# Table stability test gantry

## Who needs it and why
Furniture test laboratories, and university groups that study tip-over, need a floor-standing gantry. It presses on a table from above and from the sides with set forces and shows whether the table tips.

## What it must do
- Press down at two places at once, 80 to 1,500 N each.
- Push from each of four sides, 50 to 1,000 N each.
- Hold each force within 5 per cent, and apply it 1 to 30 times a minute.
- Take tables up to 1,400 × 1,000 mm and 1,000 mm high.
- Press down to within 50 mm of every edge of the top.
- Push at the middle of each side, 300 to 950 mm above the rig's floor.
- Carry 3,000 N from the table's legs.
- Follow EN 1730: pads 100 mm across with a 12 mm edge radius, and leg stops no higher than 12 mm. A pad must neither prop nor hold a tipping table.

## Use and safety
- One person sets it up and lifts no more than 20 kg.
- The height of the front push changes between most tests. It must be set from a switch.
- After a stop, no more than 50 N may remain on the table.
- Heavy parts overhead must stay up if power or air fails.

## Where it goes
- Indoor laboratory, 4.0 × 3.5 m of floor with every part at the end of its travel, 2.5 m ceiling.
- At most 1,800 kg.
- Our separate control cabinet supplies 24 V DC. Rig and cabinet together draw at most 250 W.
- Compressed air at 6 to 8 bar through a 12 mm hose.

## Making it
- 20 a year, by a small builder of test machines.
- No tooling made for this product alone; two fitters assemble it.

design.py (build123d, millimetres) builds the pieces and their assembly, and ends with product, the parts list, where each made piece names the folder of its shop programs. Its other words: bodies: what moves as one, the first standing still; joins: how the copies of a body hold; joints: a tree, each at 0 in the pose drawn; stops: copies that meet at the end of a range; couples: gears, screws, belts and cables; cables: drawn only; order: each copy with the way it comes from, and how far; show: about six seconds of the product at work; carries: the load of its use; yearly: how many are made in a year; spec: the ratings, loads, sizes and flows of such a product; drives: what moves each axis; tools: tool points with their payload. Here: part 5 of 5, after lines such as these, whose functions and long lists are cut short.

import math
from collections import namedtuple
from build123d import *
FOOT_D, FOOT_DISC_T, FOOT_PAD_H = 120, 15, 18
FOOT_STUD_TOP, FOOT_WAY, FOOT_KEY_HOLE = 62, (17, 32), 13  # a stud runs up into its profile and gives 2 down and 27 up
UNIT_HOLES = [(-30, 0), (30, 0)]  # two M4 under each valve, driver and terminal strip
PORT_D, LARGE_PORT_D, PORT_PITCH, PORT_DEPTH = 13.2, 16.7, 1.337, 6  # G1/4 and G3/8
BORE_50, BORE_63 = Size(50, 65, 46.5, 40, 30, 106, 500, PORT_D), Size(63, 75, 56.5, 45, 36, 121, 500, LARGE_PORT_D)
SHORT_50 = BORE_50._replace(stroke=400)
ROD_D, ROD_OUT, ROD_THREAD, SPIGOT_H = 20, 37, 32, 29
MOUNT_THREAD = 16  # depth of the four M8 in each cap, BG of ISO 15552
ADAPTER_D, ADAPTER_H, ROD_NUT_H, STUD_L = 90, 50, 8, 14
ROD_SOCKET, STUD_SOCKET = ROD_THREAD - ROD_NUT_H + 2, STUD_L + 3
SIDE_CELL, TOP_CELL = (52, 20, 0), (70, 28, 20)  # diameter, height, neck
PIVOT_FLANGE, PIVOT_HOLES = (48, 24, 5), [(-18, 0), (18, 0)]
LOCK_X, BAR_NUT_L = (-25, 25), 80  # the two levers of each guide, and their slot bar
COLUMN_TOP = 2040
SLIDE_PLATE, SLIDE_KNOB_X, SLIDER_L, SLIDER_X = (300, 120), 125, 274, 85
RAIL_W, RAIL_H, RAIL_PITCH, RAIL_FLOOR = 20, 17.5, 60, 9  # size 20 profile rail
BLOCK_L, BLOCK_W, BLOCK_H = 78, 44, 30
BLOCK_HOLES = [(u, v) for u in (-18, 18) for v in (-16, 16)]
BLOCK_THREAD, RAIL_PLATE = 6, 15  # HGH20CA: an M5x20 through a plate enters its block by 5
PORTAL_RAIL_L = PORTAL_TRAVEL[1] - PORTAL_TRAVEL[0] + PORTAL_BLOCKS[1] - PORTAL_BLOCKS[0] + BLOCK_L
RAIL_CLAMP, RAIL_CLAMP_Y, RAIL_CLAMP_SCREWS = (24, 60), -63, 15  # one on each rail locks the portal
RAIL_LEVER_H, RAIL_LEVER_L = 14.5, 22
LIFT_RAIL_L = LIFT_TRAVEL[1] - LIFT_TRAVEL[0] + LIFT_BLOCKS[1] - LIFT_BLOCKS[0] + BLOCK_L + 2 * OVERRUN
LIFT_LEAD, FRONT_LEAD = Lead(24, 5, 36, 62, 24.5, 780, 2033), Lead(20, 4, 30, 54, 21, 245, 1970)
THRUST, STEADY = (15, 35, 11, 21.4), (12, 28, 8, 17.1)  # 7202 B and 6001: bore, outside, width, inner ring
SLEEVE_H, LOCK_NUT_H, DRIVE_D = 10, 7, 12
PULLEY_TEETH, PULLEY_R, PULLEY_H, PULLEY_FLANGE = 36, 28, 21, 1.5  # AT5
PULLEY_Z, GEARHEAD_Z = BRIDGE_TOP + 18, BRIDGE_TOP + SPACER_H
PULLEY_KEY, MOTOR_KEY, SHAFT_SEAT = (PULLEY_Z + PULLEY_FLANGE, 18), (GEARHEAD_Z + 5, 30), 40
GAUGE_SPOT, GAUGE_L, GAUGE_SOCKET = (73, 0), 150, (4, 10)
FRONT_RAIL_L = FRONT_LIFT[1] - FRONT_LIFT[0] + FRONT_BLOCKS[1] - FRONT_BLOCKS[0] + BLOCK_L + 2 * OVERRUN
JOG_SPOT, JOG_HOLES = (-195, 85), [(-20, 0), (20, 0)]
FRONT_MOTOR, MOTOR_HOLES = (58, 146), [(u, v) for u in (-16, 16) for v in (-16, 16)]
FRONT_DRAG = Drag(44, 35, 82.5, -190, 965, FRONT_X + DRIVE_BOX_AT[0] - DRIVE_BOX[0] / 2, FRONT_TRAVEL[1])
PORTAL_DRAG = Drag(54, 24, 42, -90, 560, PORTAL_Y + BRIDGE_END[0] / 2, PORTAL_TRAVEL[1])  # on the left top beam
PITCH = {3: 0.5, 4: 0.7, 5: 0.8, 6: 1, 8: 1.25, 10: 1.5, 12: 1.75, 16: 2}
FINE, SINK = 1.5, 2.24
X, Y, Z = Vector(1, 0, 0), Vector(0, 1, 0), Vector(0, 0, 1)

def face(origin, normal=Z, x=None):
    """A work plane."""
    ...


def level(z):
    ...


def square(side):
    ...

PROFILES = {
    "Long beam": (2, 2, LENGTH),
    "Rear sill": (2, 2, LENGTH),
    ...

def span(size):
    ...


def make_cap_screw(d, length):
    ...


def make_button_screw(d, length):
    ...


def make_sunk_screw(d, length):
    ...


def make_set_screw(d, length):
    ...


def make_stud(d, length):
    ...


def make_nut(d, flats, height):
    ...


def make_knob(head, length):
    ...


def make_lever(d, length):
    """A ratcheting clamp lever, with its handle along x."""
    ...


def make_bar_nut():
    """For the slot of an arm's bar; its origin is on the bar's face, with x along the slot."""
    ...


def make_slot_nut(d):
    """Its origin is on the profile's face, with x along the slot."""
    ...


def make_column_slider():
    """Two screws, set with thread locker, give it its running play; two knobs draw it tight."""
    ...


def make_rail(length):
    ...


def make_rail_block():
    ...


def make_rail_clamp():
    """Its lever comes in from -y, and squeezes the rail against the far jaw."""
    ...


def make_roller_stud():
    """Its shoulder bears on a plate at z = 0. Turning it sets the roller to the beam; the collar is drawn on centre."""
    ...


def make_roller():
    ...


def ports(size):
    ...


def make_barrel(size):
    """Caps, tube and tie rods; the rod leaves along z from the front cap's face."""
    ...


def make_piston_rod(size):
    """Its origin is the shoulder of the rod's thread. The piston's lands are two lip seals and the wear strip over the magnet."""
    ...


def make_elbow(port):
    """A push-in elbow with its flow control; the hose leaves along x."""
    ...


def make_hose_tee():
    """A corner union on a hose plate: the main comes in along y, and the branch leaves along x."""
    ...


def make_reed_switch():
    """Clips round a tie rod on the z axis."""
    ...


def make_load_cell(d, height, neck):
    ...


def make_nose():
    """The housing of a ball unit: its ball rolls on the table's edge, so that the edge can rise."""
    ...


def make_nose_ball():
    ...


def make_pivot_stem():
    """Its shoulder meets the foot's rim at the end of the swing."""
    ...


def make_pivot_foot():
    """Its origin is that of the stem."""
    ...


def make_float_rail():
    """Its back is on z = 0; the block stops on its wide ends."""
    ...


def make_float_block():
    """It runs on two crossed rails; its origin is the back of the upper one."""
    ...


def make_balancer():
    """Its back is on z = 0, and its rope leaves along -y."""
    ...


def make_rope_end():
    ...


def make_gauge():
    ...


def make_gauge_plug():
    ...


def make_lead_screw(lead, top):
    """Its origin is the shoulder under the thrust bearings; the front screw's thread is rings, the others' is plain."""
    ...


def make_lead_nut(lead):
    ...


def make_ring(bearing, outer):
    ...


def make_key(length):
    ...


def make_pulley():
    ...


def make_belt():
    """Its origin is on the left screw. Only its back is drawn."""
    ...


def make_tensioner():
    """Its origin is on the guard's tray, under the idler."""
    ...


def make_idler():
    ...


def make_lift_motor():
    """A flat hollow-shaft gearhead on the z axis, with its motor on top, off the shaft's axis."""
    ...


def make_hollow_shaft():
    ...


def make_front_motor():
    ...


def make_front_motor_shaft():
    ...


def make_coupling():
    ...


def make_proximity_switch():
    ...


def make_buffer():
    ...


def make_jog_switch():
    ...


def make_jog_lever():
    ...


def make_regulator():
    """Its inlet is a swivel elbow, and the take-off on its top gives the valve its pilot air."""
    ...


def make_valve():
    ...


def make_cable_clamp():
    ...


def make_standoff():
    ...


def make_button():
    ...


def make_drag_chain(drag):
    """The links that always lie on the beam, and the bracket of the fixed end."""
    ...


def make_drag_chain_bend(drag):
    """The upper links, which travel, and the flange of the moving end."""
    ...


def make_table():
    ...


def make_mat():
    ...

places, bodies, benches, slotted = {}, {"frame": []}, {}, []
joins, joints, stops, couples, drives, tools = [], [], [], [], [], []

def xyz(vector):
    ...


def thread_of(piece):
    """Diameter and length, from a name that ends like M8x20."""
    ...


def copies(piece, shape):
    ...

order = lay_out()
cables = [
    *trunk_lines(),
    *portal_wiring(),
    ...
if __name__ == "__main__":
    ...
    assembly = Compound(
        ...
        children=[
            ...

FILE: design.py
            *copies("Portal rail", make_rail(PORTAL_RAIL_L)),  # Portal rail
            *copies("Rail block", make_rail_block()),  # Rail block
            *copies("Rail clamp", make_rail_clamp()),  # Rail clamp
            *copies("Rail clamp lever", make_lever(6, RAIL_LEVER_L)),  # Rail clamp lever
            *copies("Portal chain", make_drag_chain(PORTAL_DRAG)),  # Portal chain
            *copies("Portal chain bend", make_drag_chain_bend(PORTAL_DRAG)),  # Portal chain bend
            *copies("Slot nut M5", make_slot_nut(5)),  # Slot nut M5
            *copies("Roller stud", make_roller_stud()),  # Roller stud
            *copies("Roller", make_roller()),  # Roller
            *copies("Nut M10", make_nut(10, 16, 8.4)),  # Nut M10
            *copies("Vertical barrel", make_barrel(BORE_63)),  # Vertical barrel
            *copies("Vertical rod", make_piston_rod(BORE_63)),  # Vertical rod
            *copies("Large elbow", make_elbow(LARGE_PORT_D)),  # Large elbow
            *copies("Reed switch", make_reed_switch()),  # Reed switch
            *copies("Rod nut", make_nut(16, 24, ROD_NUT_H)),  # Rod nut
            *copies("Vertical cell", make_load_cell(*TOP_CELL)),  # Vertical cell
            *copies("Pivot stem", make_pivot_stem()),  # Pivot stem
            *copies("Pivot foot", make_pivot_foot()),  # Pivot foot
            *copies("Float rail", make_float_rail()),  # Float rail
            *copies("Float block", make_float_block()),  # Float block
            *copies("Travel gauge", make_gauge()),  # Travel gauge
            *copies("Gauge plug", make_gauge_plug()),  # Gauge plug
            *copies("Regulator", make_regulator()),  # Regulator
            *copies("Valve", make_valve()),  # Valve
            *copies("Standoff", make_standoff()),  # Standoff
            *copies("Hose tee", make_hose_tee()),  # Hose tee
            *copies("Lift rail", make_rail(LIFT_RAIL_L)),  # Lift rail
            *copies("Front rail", make_rail(FRONT_RAIL_L)),  # Front rail
            *copies("Proximity switch", make_proximity_switch()),  # Proximity switch
            *copies("Left lift screw", make_lead_screw(LIFT_LEAD, PULLEY_Z + PULLEY_H)),  # Left lift screw
            *copies("Lift nut", make_lead_nut(LIFT_LEAD)),  # Lift nut
            *copies("Foot bearing outer", make_ring(STEADY, outer=True)),  # Foot bearing outer
            *copies("Foot bearing inner", make_ring(STEADY, outer=False)),  # Foot bearing inner
            *copies("Thrust bearing outer", make_ring(THRUST, outer=True)),  # Thrust bearing outer
            *copies("Thrust bearing inner", make_ring(THRUST, outer=False)),  # Thrust bearing inner
            *copies("Lock nut", make_nut(14, 21, LOCK_NUT_H)),  # Lock nut
            *copies("Right lift screw", make_lead_screw(LIFT_LEAD, GEARHEAD_Z + SHAFT_SEAT)),  # Right lift screw
            *copies("Pulley key", make_key(PULLEY_KEY[1])),  # Pulley key
            *copies("Pulley", make_pulley()),  # Pulley
            *copies("Tensioner", make_tensioner()),  # Tensioner
            *copies("Idler", make_idler()),  # Idler
            *copies("Belt", make_belt()),  # Belt
            *copies("Motor key", make_key(MOTOR_KEY[1])),  # Motor key
            *copies("Lift motor", make_lift_motor()),  # Lift motor
            *copies("Lift motor shaft", make_hollow_shaft()),  # Lift motor shaft
            *copies("Short barrel", make_barrel(SHORT_50)),  # Short barrel
            *copies("Short rod", make_piston_rod(SHORT_50)),  # Short rod
            *copies("Bar nut", make_bar_nut()),  # Bar nut
            *copies("Elbow", make_elbow(PORT_D)),  # Elbow
            *copies("Horizontal cell", make_load_cell(*SIDE_CELL)),  # Horizontal cell
            *copies("Nose", make_nose()),  # Nose
            *copies("Nose ball", make_nose_ball()),  # Nose ball
            *copies("Balancer", make_balancer()),  # Balancer
            *copies("Rope end", make_rope_end()),  # Rope end
            *copies("Stop button", make_button()),  # Stop button
            *copies("Stop button nut", make_nut(22, 27, 5)),  # Stop button nut
            *copies("Lever M6x25", make_lever(6, 25)),  # Lever M6x25
            *copies("Table", make_table()),  # Table
            *copies("Mat", make_mat()),  # Mat
            *copies("Horizontal barrel", make_barrel(BORE_50)),  # Horizontal barrel
            *copies("Horizontal rod", make_piston_rod(BORE_50)),  # Horizontal rod
            *copies("Column slider", make_column_slider()),  # Column slider
            *copies("Buffer", make_buffer()),  # Buffer
            *copies("Jog switch", make_jog_switch()),  # Jog switch
            *copies("Jog lever", make_jog_lever()),  # Jog lever
            *copies("Cable clamp", make_cable_clamp()),  # Cable clamp
            *copies("Front screw", make_lead_screw(FRONT_LEAD, COLUMN_TOP + 30)),  # Front screw
            *copies("Front nut", make_lead_nut(FRONT_LEAD)),  # Front nut
            *copies("Coupling", make_coupling()),  # Coupling
            *copies("Front motor", make_front_motor()),  # Front motor
            *copies("Front motor shaft", make_front_motor_shaft()),  # Front motor shaft
            *copies("Drag chain", make_drag_chain(FRONT_DRAG)),  # Drag chain
            *copies("Drag chain bend", make_drag_chain_bend(FRONT_DRAG)),  # Drag chain bend
            *copies("Black screw M4x10", make_cap_screw(4, 10)),  # Black screw M4x10
            *copies("Black screw M6x20", make_cap_screw(6, 20)),  # Black screw M6x20
            *copies("Black screw M8x25", make_cap_screw(8, 25)),  # Black screw M8x25
            *copies("Button screw M4x10", make_button_screw(4, 10)),  # Button screw M4x10
            *copies("Button screw M4x6", make_button_screw(4, 6)),  # Button screw M4x6
            *copies("Button screw M5x16", make_button_screw(5, 16)),  # Button screw M5x16
            *copies("Button screw M6x12", make_button_screw(6, 12)),  # Button screw M6x12
            *copies("Button screw M6x16", make_button_screw(6, 16)),  # Button screw M6x16
            *copies("Button screw M6x20", make_button_screw(6, 20)),  # Button screw M6x20
            *copies("Button screw M6x8", make_button_screw(6, 8)),  # Button screw M6x8
            *copies("Button screw M8x12", make_button_screw(8, 12)),  # Button screw M8x12
            *copies("Button screw M8x16", make_button_screw(8, 16)),  # Button screw M8x16
            *copies("Button screw M8x20", make_button_screw(8, 20)),  # Button screw M8x20
            *copies("Button screw M8x25", make_button_screw(8, 25)),  # Button screw M8x25
            *copies("Cap screw M3x8", make_cap_screw(3, 8)),  # Cap screw M3x8
            *copies("Cap screw M5x16", make_cap_screw(5, 16)),  # Cap screw M5x16
            *copies("Cap screw M5x20", make_cap_screw(5, 20)),  # Cap screw M5x20
            *copies("Cap screw M6x20", make_cap_screw(6, 20)),  # Cap screw M6x20
            *copies("Cap screw M6x25", make_cap_screw(6, 25)),  # Cap screw M6x25
            *copies("Cap screw M6x30", make_cap_screw(6, 30)),  # Cap screw M6x30
            *copies("Cap screw M6x75", make_cap_screw(6, 75)),  # Cap screw M6x75
            *copies("Cap screw M8x110", make_cap_screw(8, 110)),  # Cap screw M8x110
            *copies("Cap screw M8x12", make_cap_screw(8, 12)),  # Cap screw M8x12
            *copies("Cap screw M8x30", make_cap_screw(8, 30)),  # Cap screw M8x30
            *copies("Cap screw M8x35", make_cap_screw(8, 35)),  # Cap screw M8x35
            *copies("Cap screw M8x65", make_cap_screw(8, 65)),  # Cap screw M8x65
            *copies("Cap screw M8x70", make_cap_screw(8, 70)),  # Cap screw M8x70
            *copies("Cap screw M8x80", make_cap_screw(8, 80)),  # Cap screw M8x80
            *copies("Deck screw M8x35", make_sunk_screw(8, 35)),  # Deck screw M8x35
            *copies("Handle M8x115", make_knob(32, 115)),  # Handle M8x115
            *copies("Knob 25 M8x20", make_knob(25, 20)),  # Knob 25 M8x20
            *copies("Knob 32 M8x12", make_knob(32, 12)),  # Knob 32 M8x12
            *copies("Knob 32 M8x20", make_knob(32, 20)),  # Knob 32 M8x20
            *copies("Knob 32 M8x50", make_knob(32, 50)),  # Knob 32 M8x50
            *copies("Set screw M5x8", make_set_screw(5, 8)),  # Set screw M5x8
            *copies("Set screw M8x25", make_set_screw(8, 25)),  # Set screw M8x25
            *copies("Stud M8x40", make_stud(8, 40)),  # Stud M8x40
            *copies("Sunk screw M4x16", make_sunk_screw(4, 16)),  # Sunk screw M4x16
            *copies("Sunk screw M6x25", make_sunk_screw(6, 25)),  # Sunk screw M6x25
            *copies("Sunk screw M8x110", make_sunk_screw(8, 110)),  # Sunk screw M8x110
            *copies("Sunk screw M8x20", make_sunk_screw(8, 20)),  # Sunk screw M8x20
            *copies("Sunk screw M8x25", make_sunk_screw(8, 25)),  # Sunk screw M8x25
            *copies("Sunk screw M8x30", make_sunk_screw(8, 30)),  # Sunk screw M8x30
        ]
    )

PROFILE, LIGHT, STEEL = "aluminium 6063-T6", "aluminium 6061-T6", "mild steel S235"
BLACK, RED = "#1b1c1f paint", "#d3261c paint"

MADE = {
    (PROFILE, "aluminium"): [*PROFILES, "Arm bar", "Short bar", "Arm stub"],
    ("steel C45", "#35373b paint"): ["Deck"],
    (STEEL, BLACK): [
        "Foot disc", "Gusset", "Corner tie", "Tee gusset", "Corner plate", "End cap", "Sill cap", "Roof plate", "Hanger plate", "Hose plate", "Hood", "Left box", "Left lid",
        "Side box", "Box riser", "Side lid", "Valve box", "Valve lid", "Service box", "Junction box", "Junction lid", "Front box", "Drive box", "Drive base", "Left guard", "Right guard",
        "Hood stay", "Service lid", "Portal box", "Chain bracket", "Post foot", "Guard tray",
    ],
    (STEEL, RED): ["Brace", "Hood brace"],
    (STEEL, "zinc steel"): ["Angle", "Box spacer", "Bearing cover", "Sleeve", "Wheel axle", "Earth strap"],
    (STEEL, "blackened steel"): ["Floor stop", "Mass", "Anvil", "Anvil jaw"],
    (LIGHT, "aluminium"): [
        "Shoe plate", "Slide plate", "Mast arm", "Stand foot", "Stand cheek", "Stand stop", "Clamp plate", "Clamp back", "Arm plate", "Pad",
        "Carriage plate", "Base plate", "Lower plate", "Top plate", "Parallel rod", "Bridge end", "End stop", "Upright foot", "Head rib",
        "Lift nut block", "Lift thrust block", "Lift foot block", "Front thrust block", "Front foot block", "Spacer", "Side plate", "Front nut block",
        "Stop lug", "Rest block", "Corbel", "Motor plate", "Motor block",
    ],
    (LIGHT, BLACK): ["Junction cap", "Reach guide", "Stub cap", "Back plate", "Ear", "Black arm plate", "Lift plate"],
    (LIGHT, RED): ["Hood pin", "Adapter", "Box hanger"],
    ("acetal (POM)", "white plastic"): ["Wheel"],
    ("acetal (POM)", "black plastic"): ["Guide liner"],
    ("acrylic", "clear"): ["Window"],
    ("acrylic", "white plastic"): ["Label"],
    ("spring steel", "zinc steel"): ["Clamp spring"],
    ("FR4", "green plastic"): ["Amplifier"],
}
STANDARDS = {"Cap screw": "ISO4762", "Button screw": "ISO7380", "Sunk screw": "ISO10642", "Set screw": "ISO4026", "Stud": "ROD", "Deck screw": "ISO10642", "Black screw": "ISO4762"}


def male(d, start, end, pitch=None):
    """A thread on the z axis, or between two points."""
    start, end = ([0, 0, p] if isinstance(p, (int, float)) else xyz(p) for p in (start, end))
    return {"male": True, "d": d, "pitch": pitch or PITCH[d], "from": start, "to": end}


def female(d, start, end, pitch=None):
    return male(d, start, end, pitch) | {"male": False}


def tapped(plane, spots, d, depth, pitch=None):
    return [female(d, plane.from_local_coords(spot), plane.from_local_coords((*spot, -depth)), pitch) for spot in spots]


def bought(name, finish, grams, *threads):
    return {"bought": name, "finish": finish, "grams": grams} | ({"threads": list(threads)} if threads else {})


def cylinder(kind, size, barrel_grams, rod_grams):
    name = f"air cylinder ISO 15552, double acting, low-friction seals, cushioned, magnet piston, {size.bore} x {size.stroke}, 10 bar"
    ends = (Plane.XY, face((0, 0, -span(size)), -Z))
    threads = [t for end in ends for t in tapped(end, square(size.square), 8, MOUNT_THREAD)] + [t for port in ports(size) for t in tapped(port, [(0, 0)], size.port, PORT_DEPTH + 3, PORT_PITCH)]
    return {f"{kind} barrel": bought(name, "aluminium", barrel_grams, *threads), f"{kind} rod": bought(name, "chrome", rod_grams, male(16, 0, ROD_THREAD, FINE))}


def load_cell(size, grams):
    top = sum(size[1:])
    return bought(f"load cell 2 kN with an overload stop for 10 kN, combined error 0.05 %, 2 mV/V, 350 ohm, {size[0]} across, two M12 studs", "black paint", grams, male(12, 0, -STUD_L), male(12, top, top + STUD_L))


def lead_set(lead, screws, nut, grams):
    name = f"lead screw Tr{lead.d}x{lead.pitch} with machined ends and flanged bronze nut"
    seat = 2 * THRUST[2] + SLEEVE_H - 1
    return {screw: bought(name, "steel", grams, male(14, seat, seat + 2 * LOCK_NUT_H + 4, FINE)) for screw in screws} | {nut: bought(name, "bronze", 300)}


def panel_nut(d, height):
    return bought(f"lock nut M{d}x1.5", "black plastic", d // 4, female(d, 0, height, FINE))


def air_flow(head, k, chamber):
    """From the mouth of an elbow, through its cap, to a point in the chamber that it fills."""
    port = benches[f"{head} rod port {k}"]
    return {"of": "air", "bar": 6, "in": xyz(port.point((16, 0, 11))), "out": xyz(port.point(chamber)), "bore": 5}


UNDER = face((0, 0, 0), -Z)
UNIT_THREADS = tapped(UNDER, UNIT_HOLES, 4, 10)
RAIL, ROLLER, JOG = "profile rail guide size 20", "guide roller 30 on sealed bearings, eccentric stud M10", "jog switch with ball lever 24 V 2 A"
LIFT_GEARMOTOR, FRONT_GEARMOTOR = "DC gear motor 24 V 120 W, flat hollow-shaft gearhead 30:1", "DC gear motor 24 V 60 W, planetary gearhead 25:1"
DRAG, FLAT_DRAG = "drag chain 34 x 27 inside, radius 82, with end brackets", "drag chain 44 x 16 inside, radius 42, with end brackets"
RAIL_LOCK, TENSIONER = "manual rail clamp size 20 with lever, holds 1200 N", "belt tensioner with slotted foot and smooth idler 60 on sealed bearings"
PIVOT, CROSS_SLIDE = "ball joint 16 with flange foot and socket M12, swings 15 degrees, 5 kN", "floating cross slide on balls, spring centred, 20 mm each way, 5 kN"
BALL_UNIT = "heavy-duty ball transfer unit 38, ball 20, socket M12, 2 kN"

pieces = {name: {"folder": name.lower().replace(" ", "_"), "material": material, "finish": finish} for (material, finish), names in MADE.items() for name in names}
for name in places:
    kind, _, size = name.rpartition(" ")
    if kind in STANDARDS:
        pieces[name] = {"bought": f"{STANDARDS[kind]} {size}", "finish": "blackened steel" if kind in ("Deck screw", "Black screw") else "zinc steel"}
    elif kind.startswith(("Knob", "Handle")):
        pieces[name] = bought(f"knurled knob screw {name.partition(' ')[2]}", "black plastic", 15 + thread_of(name)[1] // 3, male(8, -max(thread_of(name)[1] - 50, 0), -thread_of(name)[1]))
    elif kind == "Lever":
        pieces[name] = bought(f"ratcheting clamp lever {size}", "black paint", 12 * thread_of(name)[0], male(thread_of(name)[0], 0, -thread_of(name)[1]))
pieces["Adapter"]["threads"] = [female(16, 0, ROD_SOCKET, FINE), female(12, ADAPTER_H, ADAPTER_H - STUD_SOCKET)]
pieces |= {
    "Nut M8": {"bought": "ISO4032 M8"},
    "Nut M10": {"bought": "ISO4032 M10"},
    "Clinch nut": {"bought": "CLINCH M4"},
    "Rod nut": {"bought": "ISO4035 M16x1.5"},
    "Lock nut": {"bought": "ISO4035 M14x1.5"},
    "Standoff": {"bought": "STANDOFF M3x10"},
    **{f"Foot bearing {ring}": {"bought": "BEARING 6001"} for ring in ("inner", "outer")},
    **{f"Thrust bearing {ring}": bought("angular contact ball bearing 7202 B, sealed, paired back to back", "steel", grams) for ring, grams in (("inner", 12), ("outer", 33))},
    **{f"Slot nut M{d}": bought(f"roll-in slot nut with spring ball for slot 10, M{d}", "zinc steel", 18, female(d, -1, -11.5)) for d in (5, 8)},
    "Column slider": bought("slot slider for slot 10, steel bar with acetal shoes, two M6 and two M8", "black plastic", 240, *(t for x, d in ((SLIDER_X, 6), (SLIDE_KNOB_X, 8)) for t in tapped(level(-0.5), [(-x, 0), (x, 0)], d, 11.5))),
    "Bar nut": bought("slot bar for slot 8, two M6", "zinc steel", 48, *tapped(level(-0.6), [(x, 0) for x in LOCK_X], 6, 7.7)),
    "Levelling foot": bought("levelling foot 120, stud M16 with hex socket and locking patch, 20 kN", "black paint", 940, male(16, FOOT_PAD_H, FOOT_STUD_TOP)),
    "Portal rail": bought(RAIL, "steel", 3350),
    "Lift rail": bought(RAIL, "steel", 2650),
    "Front rail": bought(RAIL, "steel", 2550),
    "Rail block": bought(RAIL, "steel", 300, *tapped(level(BLOCK_H), BLOCK_HOLES, 5, BLOCK_THREAD)),
    "Rail clamp": bought(RAIL_LOCK, "steel", 200, *tapped(level(BLOCK_H), square(RAIL_CLAMP_SCREWS), 5, BLOCK_THREAD), female(6, Vector(0, -RAIL_CLAMP[1] / 2, RAIL_LEVER_H), Vector(0, -RAIL_W / 2 - 0.5, RAIL_LEVER_H))),
    "Rail clamp lever": bought(RAIL_LOCK, "black paint", 50, male(6, 0, -RAIL_LEVER_L)),
    "Roller stud": bought(ROLLER, "steel", 75, male(10, -11, -22)),
    "Roller": bought(ROLLER, "steel", 150),
    **cylinder("Vertical", BORE_63, 3000, 1800),
    **cylinder("Horizontal", BORE_50, 2100, 1650),
    **cylinder("Short", SHORT_50, 1850, 1400),
    "Elbow": bought("push-in elbow with meter-out flow control, G1/4 for 8 mm hose", "black plastic", 30, male(PORT_D, 0, -PORT_DEPTH, PORT_PITCH)),
    "Large elbow": bought("push-in elbow with meter-out flow control, G3/8 for 8 mm hose", "black plastic", 45, male(LARGE_PORT_D, 0, -PORT_DEPTH, PORT_PITCH)),
    "Hose tee": bought("push-in corner union for 12 mm hose, G1/4 fixing stud", "red plastic", 35, male(PORT_D, 0, -PORT_DEPTH, PORT_PITCH)),
    "Reed switch": bought("cylinder switch 24 V 100 mA with tie-rod clip", "#1e9e5a plastic", 12),
    "Vertical cell": load_cell(TOP_CELL, 800),
    "Horizontal cell": load_cell(SIDE_CELL, 330),
    "Pivot stem": bought(PIVOT, "blackened steel", 60, female(12, 0, STUD_L + 2)),
    "Pivot foot": bought(PIVOT, "blackened steel", 55),
    "Float rail": bought(CROSS_SLIDE, "blackened steel", 105, *tapped(UNDER, PIVOT_HOLES, 4, 6)),
    "Float block": bought(CROSS_SLIDE, "blackened steel", 100),
    "Nose": bought(BALL_UNIT, "blackened steel", 210, female(12, 0, STUD_L + 2)),
    "Nose ball": bought(BALL_UNIT, "blackened steel", 33),
    "Balancer": bought("spring balancer, constant force set to 145 N, rope 1.5 m", "aluminium", 1400),
    "Rope end": bought("swaged terminal M6 for 3 mm rope", "steel", 12, male(6, 0, -12)),
    "Tie saddle": bought("cable tie saddle with insert M4", "black plastic", 2, female(4, 0, 9)),
    "Travel gauge": bought("travel sensor 24 V, 0 to 10 V, laser, 600 mm", "black plastic", 200, *tapped(UNDER, [(0, 0)], 6, 12), *tapped(level(GAUGE_L), [GAUGE_SOCKET], 8, 10, 1)),
    "Gauge plug": bought("angled sensor plug M8 with rubber boot", "red plastic", 25, male(8, 0, -8, 1)),
    **lead_set(LIFT_LEAD, ("Left lift screw", "Right lift screw"), "Lift nut", 4000),
    **lead_set(FRONT_LEAD, ("Front screw",), "Front nut", 3600),
    "Pulley key": bought("parallel key DIN 6885 4x4x18", "steel", 2),
    "Motor key": bought("parallel key DIN 6885 4x4x30", "steel", 4),
    "Pulley": bought("toothed pulley AT5, 36 teeth, two flanges, bore 12 with keyway", "aluminium", 135, female(5, Vector(-PULLEY_R, 0, PULLEY_H / 2), Vector(-DRIVE_D / 2, 0, PULLEY_H / 2))),
    "Belt": bought("toothed belt AT5, 16 wide, 3525 long, steel cords", "black rubber", 190),
    "Tensioner": bought(TENSIONER, "zinc steel", 250),
    "Idler": bought(TENSIONER, "aluminium", 150),
    "Lift motor": bought(LIFT_GEARMOTOR, "black paint", 4400),
    "Lift motor shaft": bought(LIFT_GEARMOTOR, "steel", 130),
    "Front motor": bought(FRONT_GEARMOTOR, "aluminium", 1600, *tapped(UNDER, MOTOR_HOLES, 5, 12)),
    "Front motor shaft": bought(FRONT_GEARMOTOR, "steel", 45),
    "Coupling": bought("jaw coupling 30 x 40 with clamp hubs, bores 12, 7.5 N m", "aluminium", 60),
    "Proximity switch": bought("inductive limit switch 24 V, normally closed, 10 mm range on aluminium", "black plastic", 45),
    "Buffer": bought("shock absorber 14 x 115, stud M8", "black paint", 150, male(8, 0, -14)),
    "Jog switch": bought(JOG, "white plastic", 150, *tapped(face((0, 0, 26), Y), JOG_HOLES, 6, 14)),
    "Jog lever": bought(JOG, "black plastic", 30),
    "Regulator": bought("relieving proportional pressure regulator 24 V 3 W, 0 to 10 V, 0.05 to 6 bar, with swivel inlet and pilot take-off", "white plastic", 350, *UNIT_THREADS),
    "Valve": bought("5/2 solenoid valve 24 V 2.5 W, spring return, external pilot, 0 to 10 bar, with silencers", "aluminium", 200, *UNIT_THREADS),
    "Dump valve": bought("3/2 soft-start dump valve 24 V 2.5 W, on a manifold with six push-in outlets", "aluminium", 380, *UNIT_THREADS),
    "Cable clamp": bought("strain relief clamp for six lines", "black plastic", 25, *UNIT_THREADS),
    "Filter regulator": bought("filter regulator G1/4, 10 bar", "aluminium", 400, *UNIT_THREADS),
    "Motor driver": bought("reversing DC motor driver 24 V 15 A, with an adjustable current limit and an inhibit input for each direction", "black plastic", 180, *UNIT_THREADS),
    "Terminal strip": bought("terminal strip, 16 x 4 levels, 24 A", "grey plastic", 150, *UNIT_THREADS),
    "Gland": bought("split cable gland M20x1.5 for lines with plugs, 3 to 15 mm", "black plastic", 12, male(20, 0, -10, FINE)),
    "Gland nut": panel_nut(20, 5),
    "Stop button": bought("emergency stop button 22 mm, two break contacts 24 V 3 A", "red plastic", 45, male(22, 0, -10, FINE)),
    "Stop button nut": panel_nut(22, 5),
    "Socket": bought("panel socket M40, 48 signal and 4 power poles 24 V 25 A", "black plastic", 110, male(40, 0, -14, FINE)),
    "Socket nut": panel_nut(40, 6),
    "Drag chain": bought(DRAG, "black plastic", 450),
    "Drag chain bend": bought(DRAG, "black plastic", 420),
    "Portal chain": bought(FLAT_DRAG, "black plastic", 400),
    "Portal chain bend": bought(FLAT_DRAG, "black plastic", 280),
    "Table": bought("table under test, 1400 x 850 x 720", "white paint", 48000) | {"prop": True, "material": "beech"},
    "Mat": bought("table mat 6 mm", "#1656e0 plastic", 7000) | {"prop": True, "material": "PVC"},
}

product = {
    "name": "Table stability test gantry",
    "yearly": 20,
    "pieces": pieces,
    "bodies": bodies,
    "joins": joins,
    "joints": joints,
    "stops": stops,
    "couples": couples,
    "drives": drives,
    "tools": tools,
    "cables": cables,
    "order": order,
    "show": [
        {"move": {"lift": 200, "portal": 130, "left reach": -248, "right reach": -211, "rear reach": -345, "front column": -665, "rear column": 476}, "seconds": 1.2},
        {"move": {"right height": -170, "rear height": -115, "front height": 320, "left head": -175, "right head": 340}, "seconds": 1},
        {"move": {"left vertical rod": 302, "right vertical rod": 372}, "seconds": 1},
        {"move": {"left rod": 248, "right rod": 146, "rear rod": 293, "front rod": 105}, "seconds": 1},
        {"move": dict.fromkeys(("left vertical rod", "right vertical rod", "left rod", "right rod", "rear rod", "front rod"), 0), "seconds": 0.8},
        {"move": {"portal": -300}, "seconds": 1},
    ],
    "carries": [{"on": ["Pad-1"], "newtons": 1500, "way": [0, 0, 1]}, {"on": ["Nose-1"], "newtons": 1000, "way": [1, 0, 0]}, {"on": ["Nose-4"], "newtons": 1000, "way": [0, -1, 0]}, {"on": ["Deck-1"], "newtons": 3000}],
    # The 250 W are those of the whole machine at the mains, with its cabinet
    "spec": {"grams": 1600000, "volts": 24, "watts": 250, "flows": [air_flow("left vertical", 1, (BORE_63.cap, 0, -BORE_63.side / 2))]},
}
